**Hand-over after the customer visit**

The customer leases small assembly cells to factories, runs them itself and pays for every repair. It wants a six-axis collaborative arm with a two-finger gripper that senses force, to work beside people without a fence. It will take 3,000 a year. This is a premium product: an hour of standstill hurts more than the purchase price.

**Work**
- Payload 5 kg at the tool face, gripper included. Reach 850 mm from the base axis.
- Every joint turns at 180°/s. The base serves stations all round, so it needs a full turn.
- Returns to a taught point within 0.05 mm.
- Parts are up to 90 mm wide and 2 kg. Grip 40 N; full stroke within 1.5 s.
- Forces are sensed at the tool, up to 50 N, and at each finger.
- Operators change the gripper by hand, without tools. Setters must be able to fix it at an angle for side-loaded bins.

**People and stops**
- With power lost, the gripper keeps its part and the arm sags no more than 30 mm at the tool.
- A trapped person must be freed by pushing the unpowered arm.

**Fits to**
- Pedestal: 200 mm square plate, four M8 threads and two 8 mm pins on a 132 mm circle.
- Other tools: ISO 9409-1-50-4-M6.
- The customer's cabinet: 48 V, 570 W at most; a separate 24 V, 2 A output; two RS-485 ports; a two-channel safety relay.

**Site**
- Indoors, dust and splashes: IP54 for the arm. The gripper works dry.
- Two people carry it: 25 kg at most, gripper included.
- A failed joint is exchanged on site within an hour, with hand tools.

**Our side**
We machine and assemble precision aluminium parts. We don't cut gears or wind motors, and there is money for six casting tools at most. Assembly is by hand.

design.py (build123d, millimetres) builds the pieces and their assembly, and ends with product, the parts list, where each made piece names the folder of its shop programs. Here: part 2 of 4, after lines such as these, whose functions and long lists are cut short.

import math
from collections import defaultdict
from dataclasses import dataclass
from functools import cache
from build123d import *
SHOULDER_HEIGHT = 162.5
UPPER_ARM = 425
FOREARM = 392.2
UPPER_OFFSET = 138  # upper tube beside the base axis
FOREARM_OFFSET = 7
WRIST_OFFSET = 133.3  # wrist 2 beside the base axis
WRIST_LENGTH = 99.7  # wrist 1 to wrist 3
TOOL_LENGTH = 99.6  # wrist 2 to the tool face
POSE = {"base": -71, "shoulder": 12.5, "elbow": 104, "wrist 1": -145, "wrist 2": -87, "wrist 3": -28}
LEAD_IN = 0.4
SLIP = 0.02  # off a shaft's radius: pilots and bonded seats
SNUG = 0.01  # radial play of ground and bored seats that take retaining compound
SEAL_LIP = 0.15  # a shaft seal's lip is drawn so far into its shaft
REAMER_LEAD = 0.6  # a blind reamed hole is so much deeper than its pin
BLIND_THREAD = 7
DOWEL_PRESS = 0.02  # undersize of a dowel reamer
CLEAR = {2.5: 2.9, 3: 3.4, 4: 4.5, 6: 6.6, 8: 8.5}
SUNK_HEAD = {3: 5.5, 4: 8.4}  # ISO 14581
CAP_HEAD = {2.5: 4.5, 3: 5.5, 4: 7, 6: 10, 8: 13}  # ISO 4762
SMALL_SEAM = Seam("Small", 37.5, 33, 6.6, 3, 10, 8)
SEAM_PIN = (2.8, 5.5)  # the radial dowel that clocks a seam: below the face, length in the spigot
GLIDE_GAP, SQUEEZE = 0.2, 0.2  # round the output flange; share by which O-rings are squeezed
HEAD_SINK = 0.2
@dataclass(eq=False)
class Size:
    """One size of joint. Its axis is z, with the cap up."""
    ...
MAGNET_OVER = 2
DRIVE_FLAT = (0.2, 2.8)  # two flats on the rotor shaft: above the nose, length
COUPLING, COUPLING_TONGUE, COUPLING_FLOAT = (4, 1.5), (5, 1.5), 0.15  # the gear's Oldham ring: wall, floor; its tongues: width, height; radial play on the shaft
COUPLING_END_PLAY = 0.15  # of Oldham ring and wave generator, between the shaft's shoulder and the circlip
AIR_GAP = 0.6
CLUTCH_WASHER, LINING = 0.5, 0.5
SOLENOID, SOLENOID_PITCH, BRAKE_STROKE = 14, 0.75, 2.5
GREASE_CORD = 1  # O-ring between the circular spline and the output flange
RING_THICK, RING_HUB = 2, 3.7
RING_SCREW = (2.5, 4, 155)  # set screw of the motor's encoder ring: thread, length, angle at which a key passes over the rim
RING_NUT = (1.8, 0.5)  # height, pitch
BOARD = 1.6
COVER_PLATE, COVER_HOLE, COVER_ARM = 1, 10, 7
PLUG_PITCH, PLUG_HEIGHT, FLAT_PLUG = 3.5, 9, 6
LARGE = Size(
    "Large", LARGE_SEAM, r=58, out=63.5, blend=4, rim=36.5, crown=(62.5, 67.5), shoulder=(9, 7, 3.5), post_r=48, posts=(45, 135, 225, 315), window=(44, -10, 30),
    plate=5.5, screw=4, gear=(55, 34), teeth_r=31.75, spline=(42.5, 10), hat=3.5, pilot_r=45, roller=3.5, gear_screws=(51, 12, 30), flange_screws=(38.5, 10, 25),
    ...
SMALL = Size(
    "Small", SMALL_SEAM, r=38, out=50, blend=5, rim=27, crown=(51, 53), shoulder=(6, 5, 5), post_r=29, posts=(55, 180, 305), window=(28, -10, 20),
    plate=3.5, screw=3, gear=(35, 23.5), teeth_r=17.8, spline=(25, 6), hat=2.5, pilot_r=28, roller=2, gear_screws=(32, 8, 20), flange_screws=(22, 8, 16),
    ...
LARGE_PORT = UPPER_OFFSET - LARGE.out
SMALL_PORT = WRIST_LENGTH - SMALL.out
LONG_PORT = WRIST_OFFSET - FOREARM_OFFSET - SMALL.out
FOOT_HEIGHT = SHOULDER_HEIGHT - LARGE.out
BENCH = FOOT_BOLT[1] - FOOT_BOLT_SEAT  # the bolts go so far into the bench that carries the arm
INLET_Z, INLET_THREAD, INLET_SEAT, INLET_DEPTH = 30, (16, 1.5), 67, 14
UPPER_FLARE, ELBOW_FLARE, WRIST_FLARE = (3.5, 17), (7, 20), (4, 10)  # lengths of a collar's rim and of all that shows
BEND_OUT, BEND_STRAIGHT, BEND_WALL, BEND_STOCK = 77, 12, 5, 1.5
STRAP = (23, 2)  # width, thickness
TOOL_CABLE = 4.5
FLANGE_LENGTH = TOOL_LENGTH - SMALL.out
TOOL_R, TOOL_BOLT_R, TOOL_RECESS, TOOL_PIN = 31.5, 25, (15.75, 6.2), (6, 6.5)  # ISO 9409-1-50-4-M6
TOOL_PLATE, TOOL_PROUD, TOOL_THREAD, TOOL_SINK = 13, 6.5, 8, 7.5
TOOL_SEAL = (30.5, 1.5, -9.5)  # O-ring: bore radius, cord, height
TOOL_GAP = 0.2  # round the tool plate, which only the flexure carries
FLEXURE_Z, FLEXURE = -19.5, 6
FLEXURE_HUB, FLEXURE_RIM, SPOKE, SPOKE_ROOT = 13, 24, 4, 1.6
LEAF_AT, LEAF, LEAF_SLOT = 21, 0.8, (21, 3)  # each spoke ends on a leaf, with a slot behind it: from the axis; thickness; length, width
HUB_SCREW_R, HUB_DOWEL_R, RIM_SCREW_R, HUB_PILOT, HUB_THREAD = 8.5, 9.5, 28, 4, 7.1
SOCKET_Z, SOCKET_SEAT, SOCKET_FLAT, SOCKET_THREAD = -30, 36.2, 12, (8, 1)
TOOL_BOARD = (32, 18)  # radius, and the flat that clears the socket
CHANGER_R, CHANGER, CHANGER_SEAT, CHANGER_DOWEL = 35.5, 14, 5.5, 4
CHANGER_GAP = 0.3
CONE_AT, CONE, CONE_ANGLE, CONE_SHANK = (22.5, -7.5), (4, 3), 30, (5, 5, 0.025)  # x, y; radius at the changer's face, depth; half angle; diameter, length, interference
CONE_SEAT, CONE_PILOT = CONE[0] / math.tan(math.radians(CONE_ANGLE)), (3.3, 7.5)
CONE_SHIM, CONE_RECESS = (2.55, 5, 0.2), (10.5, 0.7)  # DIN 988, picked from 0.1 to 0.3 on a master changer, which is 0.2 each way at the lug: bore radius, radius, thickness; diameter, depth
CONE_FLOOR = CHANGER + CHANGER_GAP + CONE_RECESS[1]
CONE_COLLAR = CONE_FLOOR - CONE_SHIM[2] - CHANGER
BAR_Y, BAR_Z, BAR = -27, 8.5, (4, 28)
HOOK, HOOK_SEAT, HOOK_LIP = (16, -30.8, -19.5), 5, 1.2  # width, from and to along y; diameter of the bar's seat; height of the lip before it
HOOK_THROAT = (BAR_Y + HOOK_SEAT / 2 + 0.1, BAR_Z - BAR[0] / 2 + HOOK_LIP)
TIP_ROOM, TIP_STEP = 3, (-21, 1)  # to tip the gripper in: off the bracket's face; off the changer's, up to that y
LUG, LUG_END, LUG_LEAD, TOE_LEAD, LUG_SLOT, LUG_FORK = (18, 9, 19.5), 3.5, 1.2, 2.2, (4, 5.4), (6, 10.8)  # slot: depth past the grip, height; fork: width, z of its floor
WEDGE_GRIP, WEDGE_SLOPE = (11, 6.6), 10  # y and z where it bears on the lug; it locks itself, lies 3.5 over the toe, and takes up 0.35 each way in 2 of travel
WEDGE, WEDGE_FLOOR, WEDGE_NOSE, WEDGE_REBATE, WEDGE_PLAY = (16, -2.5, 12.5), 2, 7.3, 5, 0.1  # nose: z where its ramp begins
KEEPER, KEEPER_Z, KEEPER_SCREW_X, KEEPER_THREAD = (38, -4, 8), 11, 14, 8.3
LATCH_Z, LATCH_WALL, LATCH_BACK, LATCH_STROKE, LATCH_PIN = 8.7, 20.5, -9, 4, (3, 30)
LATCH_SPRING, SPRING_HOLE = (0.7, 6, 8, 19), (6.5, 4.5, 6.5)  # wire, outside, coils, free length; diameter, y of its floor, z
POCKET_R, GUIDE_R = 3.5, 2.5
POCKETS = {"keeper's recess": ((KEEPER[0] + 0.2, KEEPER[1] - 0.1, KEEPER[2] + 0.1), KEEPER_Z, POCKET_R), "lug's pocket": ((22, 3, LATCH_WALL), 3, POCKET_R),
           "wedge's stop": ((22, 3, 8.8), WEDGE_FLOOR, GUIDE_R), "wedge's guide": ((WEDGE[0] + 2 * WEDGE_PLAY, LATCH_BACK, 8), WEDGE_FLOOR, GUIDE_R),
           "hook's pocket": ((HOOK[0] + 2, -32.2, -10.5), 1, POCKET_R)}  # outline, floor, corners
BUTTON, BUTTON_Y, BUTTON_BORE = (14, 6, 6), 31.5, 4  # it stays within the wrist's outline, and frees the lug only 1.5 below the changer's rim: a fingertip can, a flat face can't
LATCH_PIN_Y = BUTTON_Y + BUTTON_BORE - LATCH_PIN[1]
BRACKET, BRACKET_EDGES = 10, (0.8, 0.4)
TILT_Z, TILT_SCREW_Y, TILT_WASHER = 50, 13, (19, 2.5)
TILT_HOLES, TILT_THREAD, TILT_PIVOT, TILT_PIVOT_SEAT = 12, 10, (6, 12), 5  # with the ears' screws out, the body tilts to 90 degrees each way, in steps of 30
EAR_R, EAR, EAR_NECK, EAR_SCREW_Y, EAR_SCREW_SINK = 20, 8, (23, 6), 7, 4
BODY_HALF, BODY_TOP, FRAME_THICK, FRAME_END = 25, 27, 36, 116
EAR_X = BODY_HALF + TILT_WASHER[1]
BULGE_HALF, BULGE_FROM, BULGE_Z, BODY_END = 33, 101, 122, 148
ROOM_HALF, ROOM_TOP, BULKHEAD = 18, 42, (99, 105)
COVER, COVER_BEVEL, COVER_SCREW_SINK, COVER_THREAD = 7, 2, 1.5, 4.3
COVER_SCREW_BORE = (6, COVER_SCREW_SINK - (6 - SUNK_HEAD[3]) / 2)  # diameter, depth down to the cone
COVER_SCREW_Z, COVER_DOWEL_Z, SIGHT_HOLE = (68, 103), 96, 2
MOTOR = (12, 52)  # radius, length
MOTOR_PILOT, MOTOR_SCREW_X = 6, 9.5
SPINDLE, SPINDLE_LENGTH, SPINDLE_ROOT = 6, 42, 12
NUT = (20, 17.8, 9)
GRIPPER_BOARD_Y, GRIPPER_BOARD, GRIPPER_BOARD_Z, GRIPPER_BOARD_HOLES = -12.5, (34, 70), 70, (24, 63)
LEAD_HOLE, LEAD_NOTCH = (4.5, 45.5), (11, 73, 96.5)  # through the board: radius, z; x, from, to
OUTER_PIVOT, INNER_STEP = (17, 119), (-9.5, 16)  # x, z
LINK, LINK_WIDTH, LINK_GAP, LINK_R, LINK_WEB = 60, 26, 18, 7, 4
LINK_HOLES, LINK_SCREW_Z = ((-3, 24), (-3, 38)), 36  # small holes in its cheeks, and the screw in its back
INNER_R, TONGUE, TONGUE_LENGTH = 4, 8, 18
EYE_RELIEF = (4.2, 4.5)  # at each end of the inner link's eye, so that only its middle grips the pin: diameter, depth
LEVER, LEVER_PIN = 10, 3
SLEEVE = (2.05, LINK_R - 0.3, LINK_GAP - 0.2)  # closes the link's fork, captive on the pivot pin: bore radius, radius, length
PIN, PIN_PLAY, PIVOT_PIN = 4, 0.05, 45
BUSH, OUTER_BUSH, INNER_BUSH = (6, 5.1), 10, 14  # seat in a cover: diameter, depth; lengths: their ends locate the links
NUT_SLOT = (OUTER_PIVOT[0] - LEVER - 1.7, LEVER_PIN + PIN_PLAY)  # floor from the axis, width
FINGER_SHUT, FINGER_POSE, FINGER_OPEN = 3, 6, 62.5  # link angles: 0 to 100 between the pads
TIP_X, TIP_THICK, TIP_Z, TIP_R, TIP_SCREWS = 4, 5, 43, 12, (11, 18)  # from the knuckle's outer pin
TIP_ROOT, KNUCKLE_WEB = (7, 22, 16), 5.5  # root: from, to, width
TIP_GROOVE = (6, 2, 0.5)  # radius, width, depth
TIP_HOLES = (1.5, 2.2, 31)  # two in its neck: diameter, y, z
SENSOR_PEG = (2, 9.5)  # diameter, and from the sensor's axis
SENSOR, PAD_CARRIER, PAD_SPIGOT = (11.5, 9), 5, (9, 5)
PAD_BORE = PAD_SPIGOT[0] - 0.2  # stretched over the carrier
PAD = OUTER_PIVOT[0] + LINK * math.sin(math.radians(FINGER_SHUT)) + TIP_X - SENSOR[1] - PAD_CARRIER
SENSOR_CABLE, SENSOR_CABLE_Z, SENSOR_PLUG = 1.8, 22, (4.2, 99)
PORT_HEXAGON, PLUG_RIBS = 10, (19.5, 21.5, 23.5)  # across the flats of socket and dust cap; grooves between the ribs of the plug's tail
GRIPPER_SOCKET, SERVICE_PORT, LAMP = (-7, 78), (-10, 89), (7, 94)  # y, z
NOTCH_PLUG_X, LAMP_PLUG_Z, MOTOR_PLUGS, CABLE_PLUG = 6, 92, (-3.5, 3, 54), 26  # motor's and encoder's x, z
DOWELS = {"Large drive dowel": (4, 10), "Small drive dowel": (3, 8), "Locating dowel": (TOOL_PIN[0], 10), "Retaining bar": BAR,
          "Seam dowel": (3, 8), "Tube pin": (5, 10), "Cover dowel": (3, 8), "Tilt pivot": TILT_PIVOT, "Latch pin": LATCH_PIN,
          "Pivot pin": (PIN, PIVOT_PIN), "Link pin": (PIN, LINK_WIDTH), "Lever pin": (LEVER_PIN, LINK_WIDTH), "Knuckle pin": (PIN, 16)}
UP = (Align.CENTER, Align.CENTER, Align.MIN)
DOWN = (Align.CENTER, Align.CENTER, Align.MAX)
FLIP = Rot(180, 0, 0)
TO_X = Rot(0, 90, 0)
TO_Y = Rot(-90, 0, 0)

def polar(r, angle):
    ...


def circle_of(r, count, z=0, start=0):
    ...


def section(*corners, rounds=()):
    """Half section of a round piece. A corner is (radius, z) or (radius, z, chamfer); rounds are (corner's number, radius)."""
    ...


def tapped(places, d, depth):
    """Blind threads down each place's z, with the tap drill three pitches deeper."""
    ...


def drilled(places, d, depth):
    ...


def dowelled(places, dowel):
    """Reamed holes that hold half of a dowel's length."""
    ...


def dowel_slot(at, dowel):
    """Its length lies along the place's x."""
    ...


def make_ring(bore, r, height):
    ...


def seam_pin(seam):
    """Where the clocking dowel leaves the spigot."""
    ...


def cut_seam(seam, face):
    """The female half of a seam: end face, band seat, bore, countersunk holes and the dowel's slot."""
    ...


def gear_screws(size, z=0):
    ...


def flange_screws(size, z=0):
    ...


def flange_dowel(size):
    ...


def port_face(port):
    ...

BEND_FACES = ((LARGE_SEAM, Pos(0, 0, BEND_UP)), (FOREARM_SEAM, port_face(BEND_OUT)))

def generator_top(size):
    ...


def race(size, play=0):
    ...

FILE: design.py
def gear_screw_seat(size):
    return size.floor - size.gear_screws[2]


def make_gear_outer_ring(size):
    low, top = gear_screw_seat(size), size.gear_seat - size.hat
    with BuildPart() as ring:
        revolve(section((size.spline[0] + 0.3, low), (size.gear[0], low), (size.gear[0], top), (size.spline[0] + 0.3, top)))
        revolve(race(size), mode=Mode.SUBTRACT)
        drilled(gear_screws(size, top), CLEAR[size.screw], top - low)
    return ring.part


def make_gear_rollers(size):
    with BuildPart() as rollers:
        revolve(race(size, 0.03))
    return rollers.part


def make_gear_inner_ring(size):
    low, top = size.gear_base + size.spline[1], size.gear_seat - size.hat - 0.5
    with BuildPart() as ring:
        revolve(section((size.teeth_r + 1, low), (size.spline[0], low), (size.spline[0], top), (size.teeth_r + 1, top)))
        revolve(race(size), mode=Mode.SUBTRACT)
        drilled([at * FLIP for at in flange_screws(size, low)], size.screw, size.screw + 3.2)
    return ring.part


def make_circular_spline(size):
    low, top, r = size.gear_base, size.gear_base + size.spline[1], size.spline[0] - SLIP
    groove, width, floor = size.grease_seal, 1.35 * GREASE_CORD, low + GREASE_CORD * (1 - SQUEEZE)
    with BuildPart() as spline:
        revolve(section((size.teeth_r + 0.1, low), (groove, low), (groove, floor), (groove + width, floor), (groove + width, low), (r, low, 0.3), (r, top), (size.teeth_r + 0.1, top)))
        drilled(flange_screws(size, top), CLEAR[size.screw], top - low)
        d, length = DOWELS[f"{size.name} drive dowel"]
        drilled([flange_dowel(size) * FLIP], d + DOWEL_PRESS, length / 2)
    return spline.part


def make_flexspline(size):
    r, low, seat, pilot, skin = size.teeth_r, size.gear_base + 0.6, size.gear_seat, size.pilot_r - SNUG, 0.5
    with BuildPart() as hat:
        revolve(section((r - skin, low), (r, low), (r, seat - skin, 0.7), (pilot - 2, seat - skin), (pilot - 2, seat - size.hat), (size.gear[0], seat - size.hat),
                        (size.gear[0], seat, 0.3), (pilot, seat), (pilot, seat + 1.2, 0.3), (pilot - 2, seat + 1.2), (pilot - 2, seat), (r - skin, seat, 1)))
        drilled(gear_screws(size, seat), CLEAR[size.screw], size.hat)
    return hat.part


def make_wave_generator(size):
    """It floats on the shaft, and so centres itself in the flexspline: fits and set-ups leave the shaft 0.08 off at most, half of its float."""
    r, low, top, hub, bore = size.teeth_r - 0.55, size.gear_base + 0.6, size.gear_base + size.spline[1], size.nose_r + COUPLING[0], size.nose_r + COUPLING_FLOAT
    end, recess, seat = generator_top(size) - COUPLING[1], size.nose_r + size.nose_clip[3] + 1.5, size.nose_clip_z + size.nose_clip[1] + COUPLING_END_PLAY
    with BuildPart() as cam:
        revolve(section((bore, seat), (recess, seat), (recess, low), (r, low, 0.3), (r, top, 0.3), (r - 1, top), (r - 1, top - 1.5), (r - 3.5, top - 1.5), (r - 3.5, top), (hub, top),
                        (hub, end), (bore, end, 0.5)))
        with Locations((0, 0, end)):
            Box(2 * hub, COUPLING_TONGUE[0] + 2 * SNUG, COUPLING_TONGUE[1] + 0.2, align=DOWN, mode=Mode.SUBTRACT)
    return cam.part


def make_coupling_ring(size):
    """Slides along y on the shaft's flats, and along x in the wave generator's slot."""
    top, r = generator_top(size), size.nose_r + COUPLING[0]
    low, end, bore = top - COUPLING[1], top + DRIVE_FLAT[1] - 0.3, size.nose_r + COUPLING_FLOAT
    with BuildPart() as ring:
        revolve(section((bore, low - COUPLING_TONGUE[1]), (r, low - COUPLING_TONGUE[1]), (r, end), (bore, end, 0.5)))
        with Locations((0, 0, top)):
            Box(2 * (size.nose_r + DRIVE_FLAT[0]), 3 * r, DRIVE_FLAT[1], align=UP, mode=Mode.SUBTRACT)
        with Locations(*circle_of(COUPLING_TONGUE[0] / 2, 2, low, 90)):
            Box(r, 3 * r, COUPLING_TONGUE[1], align=(Align.MIN, Align.CENTER, Align.MAX), mode=Mode.SUBTRACT)
    return ring.part


def make_stator(size):
    with BuildPart() as stack:
        with BuildSketch(Plane.XY.offset(size.stator_z)):
            Circle(size.stator[0])
            Circle(size.stator_bore, mode=Mode.SUBTRACT)
            with PolarLocations(size.stator_bore, 18):
                Rectangle(2.4, 1.2, mode=Mode.SUBTRACT)
        extrude(amount=size.stator[1])
    return stack.part


def make_windings(size):
    bore, r = size.stator_bore + 1.3, size.stator[0] - size.stator_rim
    with BuildPart() as windings:
        for root, end in ((size.stator_z, size.stator_z - size.winding), (size.stator_top, size.stator_top + size.winding)):
            revolve(section((bore, root), (r, root), (r, end, 1.2), (bore, end, 1.2)))
    return windings.part


def make_rotor(size):
    r = size.stator_bore - AIR_GAP
    with BuildPart() as rotor:
        with BuildSketch(Plane.XY.offset(size.rotor_z)):
            Circle(r)
            Circle(size.rotor_bore, mode=Mode.SUBTRACT)
            with PolarLocations(r, 20):
                Rectangle(r - size.rotor_bore, 0.5, mode=Mode.SUBTRACT)
        extrude(amount=size.stator[1] + 2 * MAGNET_OVER)
    return rotor.part


def make_bearing_ring(bore, r, width, outer):
    back, play = (r, 0.03) if outer else (bore, 0)
    land, ball, z = (bore + r) / 2 + play, (r - bore) / 4, width / 2
    with BuildPart() as ring:
        revolve(section((back, 0, 0.3), (land, 0), (land, z - ball), (land + ball, z), (land, z + ball), (land, width), (back, width, 0.3), rounds=[(3, 0.7 * ball)]))
    return ring.part


def make_shaft_seal(shaft, r, width):
    with BuildPart() as seal:
        revolve(section((r, 0), (r, width), (shaft + 1, width), (shaft - SEAL_LIP, width / 2), (shaft - SEAL_LIP, width / 2 - 0.5), (shaft + 0.7, width / 2 - 0.7), (shaft + 1.6, width - 1), (r - 1, width - 1), (r - 1, 0)))
    return seal.part


def make_wave_spring(bore, r, height, thick, waves, turns):
    """Drawn at its working height; its turns lie crest to crest."""
    crest = 0.04
    step = (height - crest) / turns
    rise = (step + crest - thick) / 2

    def edge(radius, turn):
        return Edge.make_spline([(*polar(radius, angle), turn * step + rise + polar(rise, waves * angle + 180 * turn)[1]) for angle in range(0, 360, 10)], periodic=True)

    with BuildPart() as spring:
        for turn in range(turns):
            extrude(Face.make_surface_from_curves(edge(bore, turn), edge(r, turn)), amount=thick, dir=(0, 0, 1))
    return spring.part


def make_circlip(groove, thick, width, lug):
    with BuildPart() as clip:
        with BuildSketch():
            with Locations((0, 0.2 * width)):
                Circle(groove + 0.8 * width)
            Rectangle(3 * lug, 2 * groove, align=(Align.CENTER, Align.MAX))
            Circle(groove + lug, mode=Mode.INTERSECT)
            Circle(groove, mode=Mode.SUBTRACT)
            Rectangle(lug, 2 * groove, align=(Align.CENTER, Align.MAX), mode=Mode.SUBTRACT)
            with Locations((0, -math.sqrt((groove + lug / 2) ** 2 - lug**2))), GridLocations(2 * lug, 0, 2, 1):
                Circle(1, mode=Mode.SUBTRACT)
        extrude(amount=thick)
    return clip.part


def solenoid_nose(size):
    return size.star_top + 1.2 - size.shield_top


def make_solenoid(size):
    """Stands on z = 0, with its threaded nose through the shield."""
    (r, screw, pin), nose = size.solenoid, solenoid_nose(size)
    with BuildPart() as case:
        revolve(section((pin / 2 + 0.03, nose), (screw / 2, nose, 0.4), (screw / 2, 0), (r, 0), (r, SOLENOID, 0.4), (0, SOLENOID), (0, SOLENOID - 1),
                        (pin / 2 + 0.8, SOLENOID - 1), (pin / 2 + 0.8, 1), (pin / 2 + 0.03, 1)))
    return case.part


def make_brake_pin(size):
    """The solenoid's plunger, drawn pulled in: the brake is off."""
    r, tip, head = size.solenoid[2] / 2, size.star_top + 0.8 - size.shield_top, 1 + BRAKE_STROKE
    with BuildPart() as pin:
        revolve(section((0, tip), (r, tip, 0.2), (r, head), (r + 0.75, head), (r + 0.75, SOLENOID / 2), (1, SOLENOID / 2), (1, SOLENOID - 1), (0, SOLENOID - 1)))
    return pin.part


def ring_screw(size, r):
    return Rot(0, 0, RING_SCREW[2]) * Pos(r, 0, size.encoder_z + RING_HUB / 2) * TO_X


def make_motor_encoder_ring(size):
    """Its hub stands on the rear bearing, and a set screw holds it."""
    bore, low, r, inner = size.ring_bore, size.encoder_z, size.tracks[1], size.tracks[0] + 1
    foot = size.rear_z + size.bearing[2]
    with BuildPart() as ring:
        revolve(section((bore, foot, 0.3), (bore + 1.5, foot), (bore + 1.5, low), (r, low), (r, size.track_z), (inner, size.track_z), (inner, size.shaft_end), (bore, size.shaft_end)))
        drilled([ring_screw(size, r)], RING_SCREW[0], r - bore + 1)
    return ring.part


def make_output_encoder_ring(size):
    """Its hub stands on the cable tube's bearing."""
    bore, low = size.steady[0], size.track_z - RING_THICK
    with BuildPart() as ring:
        revolve(section((bore, size.encoder_z, 0.2), (bore + 1, size.encoder_z), (bore + 1, low), (size.tracks[0], low), (size.tracks[0], size.track_z), (bore, size.track_z)))
    return ring.part


def make_ring_nut(size):
    with BuildPart() as nut:
        Cylinder(size.nut_r, RING_NUT[0], align=UP)
        Hole(size.steady[0])
        with Locations((0, 0, RING_NUT[0])):
            Box(3 * size.nut_r, 1.5, 0.6, align=DOWN, mode=Mode.SUBTRACT)
    return nut.part


def make_block(length, width, height):
    with BuildPart() as block:
        Box(length, width, height, align=UP)
    return block.part


def make_plug(ways, pitch):
    """A keyed plug, latched into its board header; the ways lie along y."""
    with BuildPart() as plug:
        Box(pitch + 1.5, ways * pitch + 1, PLUG_HEIGHT - 3, align=UP)
        Box(pitch + 0.5, ways * pitch, PLUG_HEIGHT, align=UP)
        with Locations((pitch / 2 + 0.5, 0, 2)):
            Box(1.6, 1.6, PLUG_HEIGHT - 3, align=UP)
    return plug.part


def make_flat_plug(ways, pitch, height):
    """The same, lying on the board; its leads leave toward +x."""
    with BuildPart() as plug:
        Box(FLAT_PLUG, ways * pitch, height - 0.4, align=UP)
        with Locations((-1, 0)):
            Box(FLAT_PLUG - 2, ways * pitch + 1.5, height, align=UP)
    return plug.part


def make_grommet():
    r = COVER_HOLE / 2
    with BuildPart() as grommet:
        revolve(section((r - 1.3, -1.5, 0.5), (r + 2, -1.5, 0.8), (r + 2, 0), (r, 0), (r, COVER_PLATE), (r + 2, COVER_PLATE), (r + 2, COVER_PLATE + 1.5, 0.8), (r - 1.3, COVER_PLATE + 1.5, 0.8)))
    return grommet.part


# ================================================================ tool flange
def tool_board_posts(z):
    return [Rot(0, 0, angle) * Pos(RIM_SCREW_R, 0, z) * FLIP for angle in (0, 180, 270)]


def make_sensor_case():
    seam, back, front, wall = SMALL_SEAM, -FLANGE_LENGTH, -TOOL_PROUD, -TOOL_PLATE - 0.5
    with BuildPart() as case:
        revolve(section((seam.bore, back), (seam.r, back), (seam.r, front, 3), (TOOL_R + TOOL_GAP, front, LEAD_IN), (TOOL_R + TOOL_GAP, wall), (FLEXURE_RIM, wall), (FLEXURE_RIM, FLEXURE_Z), (seam.bore, FLEXURE_Z)))
        cut_seam(seam, Pos(0, 0, back) * FLIP)
        drilled(circle_of(RIM_SCREW_R, 4, wall, 45), 4, wall - FLEXURE_Z)
        socket = Pos(0, seam.r, SOCKET_Z) * TO_Y
        with Locations((0, SOCKET_SEAT, SOCKET_Z)):
            Box(seam.r, seam.r, SOCKET_FLAT, align=(Align.CENTER, Align.MIN, Align.CENTER), mode=Mode.SUBTRACT)
        drilled([socket], SOCKET_THREAD[0], 8)
    return case.part


def hub_dowels():
    return [at * FLIP for at in circle_of(HUB_DOWEL_R, 2, FLEXURE_Z, 90)]


def flexure_blank():
    low, r = FLEXURE_Z - FLEXURE, SMALL_SEAM.bore - 2 * SLIP
    with BuildPart() as blank:
        revolve(section((HUB_PILOT, low), (r, low, 0.3), (r, FLEXURE_Z, 0.5), (HUB_PILOT, FLEXURE_Z, 0.5)))
    return blank.part


def make_flexure():
    """The force sensor's spoked wheel. The leaves give way along their spokes, so a side force bends the two spokes across it"""
    low = FLEXURE_Z - FLEXURE
    with BuildPart() as wheel:
        add(flexure_blank())
        with BuildSketch(Plane.XY.offset(low)) as windows:
            Circle(FLEXURE_RIM)
            Rectangle(2 * LEAF_AT, 2 * LEAF_AT, mode=Mode.INTERSECT)
            Circle(FLEXURE_HUB, mode=Mode.SUBTRACT)
            with PolarLocations(0, 2, angular_range=180):
                Rectangle(3 * FLEXURE_RIM, SPOKE, mode=Mode.SUBTRACT)
            fillet(windows.vertices(), SPOKE_ROOT)
            with PolarLocations(LEAF_AT + LEAF + LEAF_SLOT[1] / 2, 4):
                SlotOverall(*LEAF_SLOT, rotation=90)
        extrude(amount=FLEXURE, mode=Mode.SUBTRACT)
        drilled(circle_of(RIM_SCREW_R, 4, FLEXURE_Z, 45) + circle_of(HUB_SCREW_R, 4, FLEXURE_Z, 45), CLEAR[4], FLEXURE)
        drilled(tool_board_posts(low), 3, FLEXURE)
        drilled([at * FLIP for at in hub_dowels()], DOWELS["Small drive dowel"][0] + DOWEL_PRESS, FLEXURE)
    return wheel.part


def make_tool_plate():
    (recess, deep), (groove, cord, z) = TOOL_RECESS, TOOL_SEAL
    pilot, half = HUB_PILOT - SLIP, cord * 2 / 3
    with BuildPart() as plate:
        revolve(section((0, FLEXURE_Z - 3), (pilot, FLEXURE_Z - 3, LEAD_IN), (pilot, FLEXURE_Z), (FLEXURE_HUB, FLEXURE_Z), (FLEXURE_HUB, -TOOL_PLATE), (TOOL_R, -TOOL_PLATE, 0.3),
                        (TOOL_R, z - half), (groove, z - half), (groove, z + half), (TOOL_R, z + half), (TOOL_R, 0, 0.8), (recess, 0, 0.8), (recess, -deep), (0, -deep)))
        tapped(circle_of(TOOL_BOLT_R, 4, 0, 45), 6, TOOL_THREAD)
        with Locations(*circle_of(TOOL_BOLT_R, 4, 0, 45)):
            Cone(0, TOOL_SINK / 2, TOOL_SINK / 2, align=DOWN, mode=Mode.SUBTRACT)
        drilled([Pos(0, TOOL_BOLT_R, 0)], *TOOL_PIN)
        tapped([at * FLIP for at in circle_of(HUB_SCREW_R, 4, FLEXURE_Z, 45)], 4, HUB_THREAD)
        dowelled(hub_dowels(), "Small drive dowel")
    return plate.part


def make_tool_board():
    """Its parts face the wrist, so its y is the flange's -y"""
    with BuildPart() as board:
        with BuildSketch():
            Circle(TOOL_BOARD[0])
            split(bisect_by=Plane.XZ.offset(TOOL_BOARD[1]), keep=Keep.BOTTOM)
            with PolarLocations(RIM_SCREW_R, 3, angular_range=270):
                Circle(1.6, mode=Mode.SUBTRACT)
        extrude(amount=BOARD)
    return board.part


def hexagon(across, height):
    with BuildSketch() as flats:
        RegularPolygon(across / 2, 6, major_radius=False, rotation=30)
    extrude(flats.sketch, height)


def make_panel_socket(thread, deep, r, high, across=None):
    """Screwed into a wall at z = 0."""
    with BuildPart() as socket:
        revolve(section((0, -deep), (thread / 2, -deep, 0.4), (thread / 2, 0), (r + 0.8, 0), (r + 0.8, 2), (r, 2), (r, high, 0.8), (0, high)))
        if across:
            hexagon(across, 2)
    return socket.part


# ================================================================ quick changer
def changer_blank():
    with BuildPart() as blank:
        revolve(section((0, -3), (TOOL_RECESS[0] - SLIP, -3, LEAD_IN), (TOOL_RECESS[0] - SLIP, 0), (CHANGER_R, 0, 1), (CHANGER_R, CHANGER, 0.8), (0, CHANGER)))
    return blank.part


def patch(width, start, end, z, radius=0):
    """A rectangle on the changer's middle line, from start to end along y."""
    with BuildSketch(Plane.XY.offset(z)) as outline:
        with Locations((0, start)):
            Rectangle(width, end - start, align=(Align.CENTER, Align.MIN))
        if radius:
            fillet(outline.vertices(), radius)
    return outline.sketch


def seat_cones(z):
    return [Pos(side * CONE_AT[0], CONE_AT[1], z) for side in (1, -1)]


def keeper_screws(z):
    return [Pos(side * KEEPER_SCREW_X, sum(KEEPER[1:]) / 2, z) for side in (1, -1)]


def grip_face():
    """The slope on which the wedge bears on the lug."""
    return Pos(0, *WEDGE_GRIP) * Rot(WEDGE_SLOPE, 0, 0)


def changer_slot():
    """For the dowel in the pin hole of ISO 9409-1-50-4-M6."""
    return dowel_slot(Rot(0, 0, 90) * Pos(TOOL_BOLT_R, 0), "Locating dowel")


def make_changer_plate():
    with BuildPart() as plate:
        add(changer_blank())
        with Locations(*circle_of(TOOL_BOLT_R, 4, CHANGER, 45)):
            CounterBoreHole(CLEAR[6] / 2, 5.5, CHANGER - CHANGER_SEAT)
        extrude(changer_slot(), CHANGER_DOWEL + REAMER_LEAD, mode=Mode.SUBTRACT)
        for outline, floor, radius in POCKETS.values():
            extrude(patch(*outline, floor, radius), CHANGER, mode=Mode.SUBTRACT)
        extrude(patch(2 * CHANGER_R, -CHANGER_R - 1, TIP_STEP[0], CHANGER - TIP_STEP[1]), CHANGER, mode=Mode.SUBTRACT)
        tapped(keeper_screws(KEEPER_Z), 4, KEEPER_THREAD)
        with Locations(*seat_cones(CHANGER)):
            Cone(0, CONE[0], CONE_SEAT, align=DOWN, mode=Mode.SUBTRACT)
        drilled(seat_cones(CHANGER), *CONE_PILOT)
        front = Pos(0, CHANGER_R, LATCH_Z) * TO_Y
        with BuildSketch(Plane(front)):
            SlotOverall(BUTTON[0] + 0.4, BUTTON[1] + 0.4)
        extrude(amount=BUTTON_Y - LATCH_STROKE - CHANGER_R, mode=Mode.SUBTRACT)
        drilled([front], LATCH_PIN[0] + 2 * WEDGE_PLAY, CHANGER_R - LATCH_WALL)
        bar = Pos(CHANGER_R, BAR_Y, BAR_Z) * TO_X
        drilled([bar], BAR[0] + 2, CHANGER_R - BAR[1] / 2)
        drilled([bar], BAR[0] - DOWEL_PRESS, CHANGER_R + BAR[1] / 2 + REAMER_LEAD)
        tapped([Pos(CHANGER_R, 0, CHANGER / 2) * TO_X], 4, BLIND_THREAD)  # for a cable holder
    return plate.part


def wedge_profile():
    (_, back, tip), low, top = WEDGE, WEDGE_FLOOR + WEDGE_PLAY, KEEPER_Z - SLIP
    with BuildSketch(Plane.YZ) as profile:
        Polygon((back, low), (tip, low), (tip, WEDGE_NOSE), (tip - top + WEDGE_NOSE, top), (back, top), align=None)
    return profile.sketch


def make_latch_wedge():
    """The lug pushes it back by the ramp on its nose."""
    with BuildPart() as wedge:
        extrude(wedge_profile(), WEDGE[0] / 2, both=True)
        with Locations(grip_face() * Pos(0, -WEDGE_REBATE)):
            Box(2 * WEDGE[0], CHANGER, CHANGER, align=(Align.CENTER, Align.MIN, Align.MAX), mode=Mode.SUBTRACT)
        drilled([Pos(0, WEDGE[2], LATCH_Z) * TO_Y], LATCH_PIN[0] + PIN_PLAY, WEDGE[2] - LATCH_PIN_Y)
        drilled([Pos(0, *SPRING_HOLE[1:]) * TO_Y], SPRING_HOLE[0], SPRING_HOLE[1] - WEDGE[1])
    return wedge.part


def make_latch_keeper():
    """Holds the wedge down in its guide"""
    with BuildPart() as keeper:
        extrude(patch(*KEEPER, KEEPER_Z, POCKET_R), CHANGER - KEEPER_Z)
        with Locations(*keeper_screws(CHANGER)):
            CounterSinkHole(CLEAR[4] / 2, SUNK_HEAD[4] / 2 + HEAD_SINK, counter_sink_angle=90)
    return keeper.part


def make_seat_cone():
    """Its shoulder lies on z = 0"""
    slope, shank = CONE[0] / CONE_SEAT, (CONE_SHANK[0] + CONE_SHANK[2]) / 2
    with BuildPart() as cone:
        revolve(section((0, -CONE_SHANK[1]), (shank, -CONE_SHANK[1], LEAD_IN), (shank, 0), (CONE[0], 0), (CONE[0], CONE_COLLAR), (CONE[0] - slope * CONE[1], CONE_COLLAR + CONE[1]), (0, CONE_COLLAR + CONE[1])))
    return cone.part


def make_latch_button():
    with BuildPart() as button:
        with BuildSketch():
            SlotOverall(*BUTTON[:2])
        extrude(amount=BUTTON[2])
        chamfer(button.faces().sort_by(Axis.Z)[-1].edges(), LEAD_IN)
        drilled([FLIP], LATCH_PIN[0] - DOWEL_PRESS, BUTTON_BORE + REAMER_LEAD)
    return button.part


def make_latch_spring():
    wire, outside, *_ = LATCH_SPRING
    return make_ring(outside / 2 - wire, outside / 2, SPRING_HOLE[1] - LATCH_BACK)


def ear_screws(z):
    return [Pos(EAR_X + EAR_NECK[1] / 2, side * EAR_SCREW_Y, z) * FLIP for side in (1, -1)]


def hook_seat():
    return Pos(HOOK[0] / 2, BAR_Y, BAR_Z + (HOOK_SEAT - BAR[0]) / 2) * TO_X


def make_bracket_plate():
    """The changer's tool half: a hook goes round the bar, and a forked lug over the latch pin and under the wedge."""
    face = CHANGER + CHANGER_GAP
    with BuildPart() as plate:
        revolve(section((0, face), (CHANGER_R, face, BRACKET_EDGES[0]), (CHANGER_R, CHANGER + BRACKET, BRACKET_EDGES[1]), (0, CHANGER + BRACKET)))
        for outline in (HOOK, LUG):
            extrude(patch(*outline, LUG_END), face - LUG_END)
        chamfer(plate.edges().group_by(Axis.Z)[0], LUG_LEAD)
        with BuildSketch(Plane.YZ), Locations((LUG[1], LUG_END)):
            Polygon((0, 0), (TOE_LEAD, 0), (0, TOE_LEAD), align=None)
        extrude(amount=LUG[0], both=True, mode=Mode.SUBTRACT)
        with Locations((0, *HOOK_THROAT)):
            Box(2 * CHANGER_R, CHANGER, CHANGER + TIP_ROOM - HOOK_THROAT[1], align=(Align.CENTER, Align.MAX, Align.MIN), mode=Mode.SUBTRACT)
        drilled([hook_seat()], HOOK_SEAT, HOOK[0])
        with Locations(grip_face() * Pos(0, LUG_SLOT[0])):
            Box(2 * LUG[0], CHANGER, LUG_SLOT[1], align=(Align.CENTER, Align.MAX, Align.MIN), mode=Mode.SUBTRACT)
        extrude(patch(LUG_FORK[0], 0, CHANGER_R, 0), LUG_FORK[1], mode=Mode.SUBTRACT)
        drilled([at * FLIP for at in seat_cones(face)], *CONE_RECESS)
        drilled([at * FLIP for at in seat_cones(CONE_FLOOR)], CONE_SHANK[0], CONE_SHANK[1] + REAMER_LEAD)
        with Locations(*[side * at for side in SIDES for at in ear_screws(CHANGER)]):
            CounterBoreHole(CLEAR[3] / 2, 3, EAR_SCREW_SINK)
    return plate.part


def tilt_axis(x):
    return Pos(x, 0, TILT_Z) * TO_X


def tilt_screws(x, count=2):
    return [tilt_axis(x) * at for at in circle_of(TILT_SCREW_Y, count, 0, 90)]


def make_bracket_ear():
    with BuildPart() as ear:
        with BuildSketch(Plane.YZ.offset(EAR_X)) as outline:
            with Locations((0, TILT_Z)):
                Circle(EAR_R)
                Rectangle(EAR_NECK[0], TILT_Z - CHANGER - BRACKET, align=(Align.CENTER, Align.MAX))
            fillet(outline.vertices().group_by(Axis.Y)[1], 6)
        extrude(amount=EAR_NECK[1])
        with Locations(Pos(EAR_X, 0, TILT_Z) * TO_X):
            Cylinder(EAR_R, EAR, align=UP)
        with Locations(*tilt_screws(EAR_X + EAR)):
            CounterSinkHole(CLEAR[3] / 2, SUNK_HEAD[3] / 2 + HEAD_SINK, counter_sink_angle=90)
        drilled([tilt_axis(EAR_X) * FLIP], TILT_PIVOT[0] + PIN_PLAY, TILT_PIVOT_SEAT + REAMER_LEAD)
        tapped(ear_screws(CHANGER + BRACKET), 3, BLIND_THREAD)
    return ear.part


def make_tilt_washer():
    with BuildPart() as washer:
        Cylinder(*TILT_WASHER, align=UP)
        Hole(TILT_PIVOT[0] / 2 + 0.1)
        with Locations((0, TILT_SCREW_Y), (0, -TILT_SCREW_Y)):
            Hole(CLEAR[3] / 2)
    return washer.part


# ================================================================ gripper
SIDES = (Location(), Rot(0, 0, 180))
COVER_SCREWS = [(side * (BODY_HALF + ROOM_HALF - 1) / 2, z) for side in (1, -1) for z in COVER_SCREW_Z]
COVER_DOWELS = [Pos(side * (BODY_HALF + ROOM_HALF) / 2, FRAME_THICK / 2, COVER_DOWEL_Z) * TO_Y for side in (1, -1)]
TOP_R = FRAME_THICK / 2 + COVER
PIVOTS = [(side * x, z) for side in (1, -1) for x, z in (OUTER_PIVOT, (OUTER_PIVOT[0] + INNER_STEP[0], OUTER_PIVOT[1] + INNER_STEP[1]))]
LEVER_AT = polar(LEVER, 180 + (FINGER_SHUT + FINGER_OPEN) / 2)  # square to the spindle at half stroke


def body_outline():
    """The gripper's body, seen on its cover."""
    with BuildSketch(Plane.XZ) as outline:
        half = [(BODY_HALF, BODY_TOP), (BODY_HALF, BULGE_FROM), (BULGE_HALF + 2, BULGE_Z), (BODY_HALF - 2, BODY_END)]
        Polygon(*half, *[(-x, z) for x, z in reversed(half)], align=None)
        for z, radius in ((BODY_END, 17), (BULGE_Z, 22), (BULGE_FROM, 25), (BODY_TOP, 4)):
            fillet(outline.vertices().filter_by_position(Axis.Y, z - 0.01, z + 0.01), radius)
    return outline.sketch


def round_top():
    """The body's top is turned about the tilt axis, so that it swings under the bracket."""
    with BuildSketch(Plane.YZ) as corners, Locations((0, TILT_Z)):
        Rectangle(3 * TOP_R, 2 * TOP_R, align=(Align.CENTER, Align.MAX))
        Circle(TOP_R, mode=Mode.SUBTRACT)
    extrude(corners.sketch, 2 * BODY_HALF, both=True, mode=Mode.SUBTRACT)


def gripper_board_screws(y):
    return [Pos(at.position.X, y, GRIPPER_BOARD_Z + at.position.Y) * TO_Y * FLIP for at in GridLocations(*GRIPPER_BOARD_HOLES, 2, 2).local_locations]


def board_recess():
    with BuildSketch(Plane.XZ.offset(-GRIPPER_BOARD_Y)) as recess:
        with Locations((0, GRIPPER_BOARD_Z - GRIPPER_BOARD[1] / 2 - 0.7)):
            RectangleRounded(2 * ROOM_HALF, FRAME_END - BODY_TOP, 5.5, align=(Align.CENTER, Align.MIN))
    return recess.sketch


def gripper_frame_profile():
    outline = Plane.XZ.to_local_coords(body_outline())
    with BuildSketch(Plane.XZ) as profile:
        add(outline)
        with Locations((0, FRAME_END)):
            Rectangle(4 * BULGE_HALF, BODY_END, align=(Align.CENTER, Align.MIN), mode=Mode.SUBTRACT)
        for top, bottom in ((ROOM_TOP, BULKHEAD[0]), (BULKHEAD[1], BODY_END)):  # rooms of the motor and of the nut
            with Locations((0, top)):
                RectangleRounded(2 * ROOM_HALF, bottom - top, 5.5, align=(Align.CENTER, Align.MIN), mode=Mode.SUBTRACT)
        with Locations(*PIVOTS[::2]):
            Circle(1.5 * LINK_R, mode=Mode.SUBTRACT)
    return profile.sketch


def make_gripper_frame():
    half, profile = FRAME_THICK / 2, gripper_frame_profile()
    with BuildPart() as frame:
        extrude(profile, half, both=True)
        round_top()
        extrude(board_recess(), half, mode=Mode.SUBTRACT)
        with Locations((0, 0, BULKHEAD[1])):  # the spindle goes in through this slot
            Box(SPINDLE + 2, half, BULKHEAD[1] - BULKHEAD[0], align=(Align.CENTER, Align.MIN, Align.MAX), mode=Mode.SUBTRACT)
        drilled([Pos(0, 0, BULKHEAD[1])], 2 * MOTOR_PILOT, 8)
        drilled(circle_of(MOTOR_SCREW_X, 2, BULKHEAD[1]), CLEAR[3], 8)
        drilled([Pos(x, half, z) * TO_Y for x, z in COVER_SCREWS], CLEAR[3], FRAME_THICK)
        dowelled([side * at for side in SIDES for at in COVER_DOWELS], "Cover dowel")
        tapped([side * at for side in SIDES for at in tilt_screws(BODY_HALF, TILT_HOLES)], 3, TILT_THREAD)
        drilled([side * tilt_axis(BODY_HALF) for side in SIDES], TILT_PIVOT[0] - DOWEL_PRESS, BODY_HALF - ROOM_HALF + 2)
        tapped(gripper_board_screws(GRIPPER_BOARD_Y), 2.5, BLIND_THREAD)
        for (y, z), d in ((GRIPPER_SOCKET, SOCKET_THREAD[0]), (SERVICE_PORT, 6), (LAMP, 3)):
            drilled([Pos(BODY_HALF, y, z) * TO_X], d, BODY_HALF - ROOM_HALF + 1)
    return frame.part


def make_gripper_cover(front):
    inside = FRAME_THICK / 2
    with BuildPart() as cover:
        extrude(Pos(0, inside, 0) * body_outline(), COVER, dir=(0, 1, 0))
        chamfer(cover.faces().sort_by(Axis.Y)[-1].edges(), COVER_BEVEL)
        round_top()
        if front:
            tapped([Pos(x, inside, z) * TO_Y * FLIP for x, z in COVER_SCREWS], 3, COVER_THREAD)
        else:
            with Locations(*[Pos(x, inside + COVER - COVER_SCREW_BORE[1], z) * TO_Y for x, z in COVER_SCREWS]):
                CounterSinkHole(CLEAR[3] / 2, COVER_SCREW_BORE[0] / 2, counter_sink_angle=90)
        for d, depth in (BUSH, (SIGHT_HOLE, COVER)):
            drilled([Pos(x, inside, z) * TO_Y * FLIP for x, z in PIVOTS], d, depth)
        d, length = DOWELS["Cover dowel"]
        drilled([at * FLIP for at in COVER_DOWELS], d + DOWEL_PRESS, length / 2 + REAMER_LEAD)
    return cover.part


def cross_holes(*holes):
    for (x, z), d in holes:
        drilled([Pos(x, LINK_WIDTH, z) * TO_Y], d, 2 * LINK_WIDTH)

def make_outer_link():
    """A channel that hides the inner link. It hangs along z from its pivot; the nut works the short lever."""
    skirt = -INNER_STEP[0] + 3.5
    with BuildPart() as link:
        with BuildSketch(Plane.XZ):
            with Locations((0, LINK / 2)):
                SlotCenterToCenter(LINK, 2 * LINK_R, rotation=90)
            SlotCenterPoint((LEVER_AT[0] / 2, LEVER_AT[1] / 2), LEVER_AT, LINK_R)
            Polygon((0, 20), (0, LINK), (-LINK_R, LINK), (-skirt, 30), (-LINK_R, 20), align=None)
            offset(amount=4.5)  # out and back rounds the inside corners for the cutter
            offset(amount=-4.5)
        extrude(amount=LINK_WIDTH / 2, both=True)
        with BuildSketch(Plane.XZ):
            Rectangle(4 * skirt, 4 * LINK)
            with Locations((LINK_R, LINK / 2)):
                Rectangle(2 * LINK_WEB, LINK - 2 * LINK_R - 2, mode=Mode.SUBTRACT)
        extrude(amount=LINK_GAP / 2, both=True, mode=Mode.SUBTRACT)
        cross_holes(((0, 0), PIN - DOWEL_PRESS), ((0, LINK), PIN - DOWEL_PRESS), (LEVER_AT, LEVER_PIN - DOWEL_PRESS))
        cross_holes(*[(at, SIGHT_HOLE) for at in LINK_HOLES])
        drilled([Pos(LINK_R, 0, SENSOR_CABLE_Z) * TO_X], 5, LINK_WEB)
        drilled([Pos(LINK_R, 0, LINK_SCREW_Z) * TO_X], 3, LINK_WEB)
    return link.part


def make_pivot_sleeve():
    return make_ring(*SLEEVE)


def make_inner_link():
    half = LINK_GAP / 2 - 0.2
    with BuildPart() as link:
        with BuildSketch(Plane.XZ):
            with Locations((0, LINK / 2)):
                SlotCenterToCenter(LINK, 2 * INNER_R, rotation=90)
        extrude(amount=half, both=True)
        with Locations(*[side * Pos(0, TONGUE / 2, LINK - TONGUE_LENGTH) for side in SIDES]):
            Box(4 * INNER_R, half, LINK, align=(Align.CENTER, Align.MIN, Align.MIN), mode=Mode.SUBTRACT)
        cross_holes(((0, 0), PIN - DOWEL_PRESS), ((0, LINK), PIN + PIN_PLAY))
        drilled([side * Pos(0, half) * TO_Y for side in SIDES], *EYE_RELIEF)
    return link.part


def make_knuckle():
    """Joins the ends of both links and carries the fingertip; its outer pin is the origin."""
    (x, z), (top, bottom, _) = INNER_STEP, TIP_ROOT
    with BuildPart() as knuckle:
        with BuildSketch(Plane.XZ) as cheek:
            Polygon((TIP_X, -INNER_R), (TIP_X, bottom), (x - INNER_R, bottom), (x - INNER_R, z - 2), (-3, -INNER_R), align=None)
            fillet(cheek.vertices().filter_by(lambda v: v.X < 0 or v.Y < 0), 3.5)
        extrude(amount=LINK_GAP / 2 - 0.1, both=True)
        with BuildSketch(Plane.XZ):
            Rectangle(LINK, LINK)
            with Locations((TIP_X - KNUCKLE_WEB, top)):
                Rectangle(LINK, LINK, align=Align.MIN, mode=Mode.SUBTRACT)
        extrude(amount=TONGUE / 2 + 0.1, both=True, mode=Mode.SUBTRACT)
        cross_holes(((0, 0), PIN + PIN_PLAY), (INNER_STEP, PIN - DOWEL_PRESS))
        drilled([Pos(TIP_X, 0, z) * TO_X for z in TIP_SCREWS], 3, KNUCKLE_WEB)
    return knuckle.part


def make_fingertip():
    top, bottom, width = TIP_ROOT
    with BuildPart() as tip:
        with BuildSketch(Plane.YZ.offset(TIP_X)) as outline:
            half = [(width / 2, top), (width / 2, bottom - 3), (width / 4, TIP_Z - TIP_R + 2)]
            Polygon(*half, *[(-y, z) for y, z in reversed(half)], align=None)
            with Locations((0, TIP_Z)):
                Circle(TIP_R)
            fillet(outline.vertices().group_by(Axis.Y)[2], 4.5)
        extrude(amount=TIP_THICK)
        outside = Plane.YZ.offset(TIP_X + TIP_THICK)
        for z, d in ((TIP_SCREWS[0], 3), (TIP_SCREWS[1], 3), (TIP_Z, 4)):
            with Locations(outside * Pos(0, z)):
                CounterSinkHole(CLEAR[d] / 2, SUNK_HEAD[d] / 2 + HEAD_SINK, counter_sink_angle=90)
        with BuildSketch(outside), Locations((0, TIP_Z)):
            Circle(TIP_GROOVE[0] + TIP_GROOVE[1])
            Circle(TIP_GROOVE[0], mode=Mode.SUBTRACT)
        extrude(amount=-TIP_GROOVE[2], mode=Mode.SUBTRACT)
        with Locations(outside * Pos(0, TIP_Z + SENSOR_PEG[1])):
            Hole(SENSOR_PEG[0] / 2)
        with Locations(*[outside * Pos(side * TIP_HOLES[1], TIP_HOLES[2]) for side in (1, -1)]):
            Hole(TIP_HOLES[0] / 2)
    return tip.part


def make_finger_sensor():
    """Its back lies on z = 0; a peg clocks it in the fingertip."""
    r, long = SENSOR
    with BuildPart() as sensor:
        revolve(section((2, 0), (r, 0, 0.5), (r, long, 0.5), (2, long), (2, long + 6, 0.4), (0, long + 6), (0, 6.5), (2, 6.5)))
        with Locations((SENSOR_PEG[1], 0)):
            Cylinder(SENSOR_PEG[0] / 2 - 0.05, 3, align=DOWN)
    return sensor.part


def make_pad_carrier():
    r, top = PAD_SPIGOT[0], PAD_CARRIER + PAD_SPIGOT[1]
    with BuildPart() as carrier:
        revolve(section((2, 0), (SENSOR[0], 0, 0.4), (SENSOR[0], PAD_CARRIER, 0.4), (r, PAD_CARRIER), (r, top, 0.5), (2, top)))
    return carrier.part


def make_finger_pad():
    with BuildPart() as pad:
        revolve(section((PAD_BORE, 0), (TIP_R, 0), (TIP_R - 0.2, PAD), (0, PAD), (0, PAD_SPIGOT[1]), (PAD_BORE, PAD_SPIGOT[1]), rounds=[(2, 1.5)]))
    return pad.part


def make_spindle_nut():
    """Its two slots take the levers' pins"""
    with BuildPart() as nut:
        Box(*NUT)
        Hole(SPINDLE / 2)
        with BuildSketch(Plane.XZ):
            with PolarLocations(NUT_SLOT[0], 2):
                Rectangle(NUT[0], NUT_SLOT[1], align=(Align.MIN, Align.CENTER))
        extrude(amount=NUT[1], both=True, mode=Mode.SUBTRACT)
    return nut.part


def make_gripper_motor():
    """Its mounting face lies on z = 0."""
    r, long = MOTOR
    with BuildPart() as motor:
        revolve(section((0, -long), (r - 1, -long, 0.5), (r - 1, -long / 2), (r, -long / 2), (r, 0), (MOTOR_PILOT - SLIP, 0), (MOTOR_PILOT - SLIP, 2, 0.3),
                        (SPINDLE / 2 + 0.03, 2), (SPINDLE / 2 + 0.03, -SPINDLE_ROOT), (0, -SPINDLE_ROOT)))
        drilled(circle_of(MOTOR_SCREW_X, 2), 3, 5)
    return motor.part


def make_gripper_board():
    with BuildPart() as board:
        with BuildSketch():
            RectangleRounded(*GRIPPER_BOARD, 4)
            with Locations((LEAD_NOTCH[0], LEAD_NOTCH[1] - GRIPPER_BOARD_Z)):
                RectangleRounded(GRIPPER_BOARD[0], LEAD_NOTCH[2] - LEAD_NOTCH[1], 1.5, align=Align.MIN, mode=Mode.SUBTRACT)
            with Locations((0, LEAD_HOLE[1] - GRIPPER_BOARD_Z)):
                Circle(LEAD_HOLE[0], mode=Mode.SUBTRACT)
            with GridLocations(*GRIPPER_BOARD_HOLES, 2, 2):
                Circle(1.35, mode=Mode.SUBTRACT)
        extrude(amount=BOARD)
    return board.part


def make_finger_grommet():
    bore = SENSOR_CABLE / 2 + 0.2
    with BuildPart() as grommet:
        revolve(section((bore, -LINK_WEB), (2.6, -LINK_WEB, 0.4), (2.6, 0), (3.5, 0), (3.5, 2, 1), (bore, 2)))
    return grommet.part


def make_status_lamp():
    r, deep = 1.5 - SLIP, BODY_HALF - ROOM_HALF
    with BuildPart() as lamp:
        revolve(section((0, -deep), (r, -deep, 0.3), (r, 0), (2, 0), (2, 0.8, 0.5), (0, 0.8)))
    return lamp.part


def make_dust_cap():
    deep = BODY_HALF - ROOM_HALF - 1
    with BuildPart() as cap:
        revolve(section((0, -deep), (3, -deep, 0.5), (3, 0), (4, 0), (4, 10, 1), (0, 10)))
        hexagon(PORT_HEXAGON, 3)
    return cap.part


def make_cable_plug():
    with BuildPart() as plug:
        revolve(section((4, 0), (5, 0, 0.4), (5, 7), (4.6, 7), (4.6, 18), (3, CABLE_PLUG), (0, CABLE_PLUG), (0, 4), (4, 4)))
        for z in PLUG_RIBS:
            revolve(section((2.8, z), (5, z), (5, z + 0.8), (2.8, z + 0.8)), mode=Mode.SUBTRACT)
        with PolarLocations(5, 16):  # the coupling nut's knurl
            Box(0.6, 0.8, 7, align=UP, mode=Mode.SUBTRACT)
    return plug.part


def make_strap(tube_r):
    """Wrapped round a tube and the cable that lies along its +x side."""
    with BuildPart() as strap:
        with BuildSketch():
            for grow, mode in ((STRAP[1], Mode.ADD), (0, Mode.SUBTRACT)):
                cable, r = TOOL_CABLE / 2 + 0.3, tube_r + grow
                angle = math.degrees(math.acos((tube_r - cable) / (tube_r + cable)))
                (x0, y0), (x1, y1) = polar(r, angle), polar(cable + grow, angle)
                x1 += tube_r + cable
                with BuildLine():
                    ThreePointArc((x0, y0), (-r, 0), (x0, -y0))
                    Line((x0, -y0), (x1, -y1))
                    ThreePointArc((x1, -y1), (r + 2 * cable, 0), (x1, y1))
                    Line((x1, y1), (x0, y0))
                make_face(mode=mode)
        extrude(amount=STRAP[0] / 2, both=True)
    return strap.part


# ================================================================ standard parts
def make_screw(d, length, head_d, head, sunk=False):
    """The shank points down from z = 0; a countersunk head lies below it too."""
    top = 0 if sunk else head
    crown = [(d / 2, (d - head_d) / 2), (head_d / 2, 0)] if sunk else [(d / 2, 0), (head_d / 2, 0), (head_d / 2, head, 0.1 * d if head >= d else 0.6 * head)]
    with BuildPart() as screw:
        revolve(section((0, -length), (d / 2, -length, 0.1 * d), *crown, (0, top)))
        with BuildSketch(Plane.XY.offset(top)):
            RegularPolygon(0.42 * d, 6)
        extrude(amount=-0.4 * d, mode=Mode.SUBTRACT)
    return screw.part


def make_cap_screw(d, length):
    return make_screw(d, length, CAP_HEAD[d], d)


def make_button_screw(d, length):
    return make_screw(d, length, 1.9 * d, 0.55 * d)


def make_sunk_screw(d, length):
    return make_screw(d, length, SUNK_HEAD[d], 0, sunk=True)


def make_set_screw(d, length):
    with BuildPart() as screw:
        revolve(section((0, -length), (d / 2, -length, 0.1 * d), (d / 2, 0), (0, 0)))
        with BuildSketch():
            RegularPolygon(0.29 * d, 6)
        extrude(amount=-d / 2, mode=Mode.SUBTRACT)
    return screw.part


def make_standoff(body, stud, deep):
    with BuildPart() as standoff:
        hexagon(5.5, body)
        Cylinder(1.5, stud, align=DOWN)
        drilled([Pos(0, 0, body)], 3, deep)
    return standoff.part


def make_bush(length):
    bore, r = PIN / 2 + SLIP, BUSH[0] / 2
    with BuildPart() as bush:
        revolve(section((bore, 0), (r, 0, 0.5), (r, length), (bore, length, 0.3)))
    return bush.part


def make_dowel(d, length):
    with BuildPart() as dowel:
        revolve(section((0, 0), (d / 2, 0, 0.3), (d / 2, length, 0.3), (0, length)))
    return dowel.part


# ================================================================ where the joints stand
FOOT = Pos(0, 0, BENCH)
BASE = FOOT * Pos(0, 0, SHOULDER_HEIGHT) * Rot(0, 0, POSE["base"])
SHOULDER = BASE * Pos(UPPER_OFFSET, 0, 0) * TO_X * Rot(0, 0, 180 + POSE["shoulder"])
ELBOW = SHOULDER * Pos(UPPER_ARM, 0, 0) * Rot(0, 0, 180)
BEND = ELBOW * Pos(0, 0, FOREARM_OFFSET - UPPER_OFFSET) * Rot(0, 0, 180 + POSE["elbow"])
WRIST_1 = BEND * Pos(FOREARM, 0, 0) * Rot(0, 180, 0)
WRIST_2 = WRIST_1 * Pos(0, 0, FOREARM_OFFSET - WRIST_OFFSET) * Rot(0, 0, POSE["wrist 1"]) * Rot(0, -90, 0)
WRIST_3 = WRIST_2 * Pos(0, 0, -WRIST_LENGTH) * Rot(0, 0, POSE["wrist 2"]) * Rot(0, -90, 0)
TOOL = WRIST_3 * Pos(0, 0, -TOOL_LENGTH) * Rot(0, 0, POSE["wrist 3"]) * FLIP

FOOT_FACE = FOOT * Pos(0, 0, FOOT_HEIGHT)
TOOL_FACE = TOOL * Pos(0, 0, -FLANGE_LENGTH) * FLIP
BEND_IN, BEND_END = (BEND * face for _, face in BEND_FACES)
INLET = FOOT * Pos(0, INLET_SEAT, INLET_Z) * TO_Y
BENCH_PLUG = Pos(75, 230, 5) * Rot(0, 0, -15) * Rot(90, 0, 0)  # the gripper's cable ends behind the foot
UPPER_TUBE = UPPER_ARM - 2 * (LARGE_PORT + UPPER_FLARE[1])
FOREARM_TUBE = FOREARM - BEND_OUT - ELBOW_FLARE[1] - SMALL_PORT - WRIST_FLARE[1]


@dataclass
class Module:
    name: str
    size: Size
    at: Location
    housing: str
    port: float
    case: str  # the link that its housing belongs to
    output: str  # the link that its flange is screwed into
    seam: Location  # and that link's seam


LINKS = ["foot", "shoulder link", "upper arm", "forearm", "wrist 1 link", "wrist 2 link", "tool"]
MODULES = [
    Module("base", LARGE, BASE, "Large housing", LARGE_PORT, "shoulder link", "foot", FOOT_FACE),
    Module("shoulder", LARGE, SHOULDER, "Large housing", LARGE_PORT, "upper arm", "shoulder link", BASE * port_face(LARGE_PORT)),
    Module("elbow", LARGE, ELBOW, "Large housing", LARGE_PORT, "upper arm", "forearm", BEND_IN),
    Module("wrist 1", SMALL, WRIST_1, "Small housing", SMALL_PORT, "forearm", "wrist 1 link", WRIST_2 * port_face(LONG_PORT)),
    Module("wrist 2", SMALL, WRIST_2, "Long neck housing", LONG_PORT, "wrist 1 link", "wrist 2 link", WRIST_3 * port_face(SMALL_PORT)),
    Module("wrist 3", SMALL, WRIST_3, "Small housing", SMALL_PORT, "wrist 2 link", "tool", TOOL_FACE),
]

# ================================================================ putting it together
PLACES = defaultdict(list)
BODIES = defaultdict(list, {link: [] for link in LINKS})
ORDER, JOINS, JOINTS, COUPLES, LOOPS, STOPS, SPRINGS, DRIVES = ([] for _ in range(8))


def point(at, *local):
    return list((at * Pos(*local)).position) if local else list(at.position)


def way(at, *local):
    return list((at * Pos(*(local or (0, 0, 1)))).position - at.position)


def place(piece, body, at):
    PLACES[piece].append(at)
    BODIES[body].append(f"{piece}-{len(PLACES[piece])}")
    return BODIES[body][-1]


def put(steps, copies, comes_from, travel=40):
    steps.append({"put": copies, "from": comes_from, "travel": travel})
    return copies


def fit(steps, piece, body, at, side=1, travel=40, join=None):
    """One copy, put on along its own z, from above or below; join: (other copy, how)."""
    copy = put(steps, [place(piece, body, at)], way(at, 0, 0, side), travel)[0]
    if join:
        JOINS.append([copy, *join])
    return copy


def fit_all(steps, piece, body, places, side=1, travel=60):
    return put(steps, [place(piece, body, at) for at in places], way(places[0], 0, 0, side), travel)


def fit_dowels(steps, piece, body, holes, holder):
    for dowel in fit_all(steps, piece, body, [hole * Pos(0, 0, -DOWELS[piece][1] / 2) for hole in holes]):
        JOINS.append([dowel, holder, "press"])


def fit_seam_dowel(steps, seam, body, face, holder):
    fit(steps, "Seam dowel", body, face * seam_pin(seam) * Pos(0, 0, -SEAM_PIN[1]), travel=20, join=(holder, "press"))


def fit_group(steps, name, group, comes_from, travel):
    steps.append({"group": name, "steps": group})
    put(steps, [f"@{name}"], comes_from, travel)


def fit_board(steps, name, piece, body, at, parts):
    group = []
    board = fit(group, piece, body, at)
    for part, spot in parts.values():
        fit(group, part, body, at * spot, join=(board, "solder"))
    fit_group(steps, name, group, way(at), 40)


def joint(name, kind, on, moves, at, **more):
    JOINTS.append({"name": name, "type": kind, "on": on, "moves": moves, "at": point(at), "axis": way(at), **more})


def build_rotor(m):
    """Shaft, magnets, brake star in its slip clutch, and both bearings."""
    size, at, n, spins, steps = m.size, m.at, m.size.name, f"{m.name} rotor", []
    shaft = fit(steps, f"{n} rotor shaft", spins, at)
    rotor = fit(steps, f"{n} motor rotor", spins, at, -1, 80, (shaft, "glue"))
    fit(steps, f"{n} clutch lining", spins, at * Pos(0, 0, size.star_z - LINING))
    star = fit(steps, f"{n} brake star", f"{m.name} star", at * Pos(0, 0, size.star_z))
    lining = fit(steps, f"{n} clutch lining", spins, at * Pos(0, 0, size.star_top))
    fit(steps, f"{n} clutch washer", spins, at * Pos(0, 0, size.washer_z))
    fit(steps, f"{n} clutch wave spring", spins, at * Pos(0, 0, size.washer_z + CLUTCH_WASHER))
    fit(steps, f"{n} clutch nut", spins, at * Pos(0, 0, size.nut_z))  # run down until the star slips at its torque on a gauge, then held by thread locker
    for z, side in ((size.front_z, -1), (size.rear_z, 1)):  # the outer rings slide in; the preload spring outweighs the wave generator's thrust (120 and 40 N)
        rings = [place(f"{n} bearing {ring} ring", body, at * Pos(0, 0, z)) for ring, body in (("inner", spins), ("outer", m.case))]
        JOINS.append([put(steps, rings, way(at, 0, 0, side), 60)[0], shaft, "press"])
    joint(f"{m.name} motor", "hinge", m.case, spins, at * Pos(0, 0, size.stator_z))
    # The star turns with the shaft until the pin stops it. It is set to slip at 1.9 to 2.0 N m in the large joints and 0.22 to 0.24 in the small; the nut's travel is 20 % of that each way.
    # So a joint holds 192 and 22 N m at least, and 182 and 20 with 0.1 worn off each lining: 1.5 times what weight and payload ask of the shoulder.
    # Forced, it gives way at 289 and 35 at most, the gear's own friction included; the reducers bear 369 and 70 in such a stop.
    joint(f"{m.name} clutch", "hinge", spins, f"{m.name} star", at * Pos(0, 0, size.star_z), holds_by=[lining, star])
    return steps, shaft, rotor


def build_brake(m, steps):
    at, n, body = m.at * Pos(0, m.size.pin_r, m.size.shield_top), m.size.name, f"{m.name} brake pin"
    seats = (SOLENOID / 2, SOLENOID - 1)
    case, pin, spring = put(steps, [place(f"{n} brake solenoid", m.case, at), place(f"{n} brake plunger", body, at), place(f"{n} brake spring", m.case, at * Pos(0, 0, seats[0]))], way(at), 60)
    joint(f"{m.name} brake", "slide", m.case, body, at, range=[-BRAKE_STROKE, 0])
    STOPS.extend({"joint": f"{m.name} brake", "at": end, "between": [pin, case]} for end in (-BRAKE_STROKE, 0))
    SPRINGS.append({"copy": spring, "from": [body, point(at, 0, 0, seats[0])], "to": [m.case, point(at, 0, 0, seats[1])]})
    DRIVES.append({"joint": f"{m.name} brake", "by": [case, pin], "rated": 0.5, "peak": 2, "speed": 200})  # pull at full stroke and when home; the plunger itself stops the star
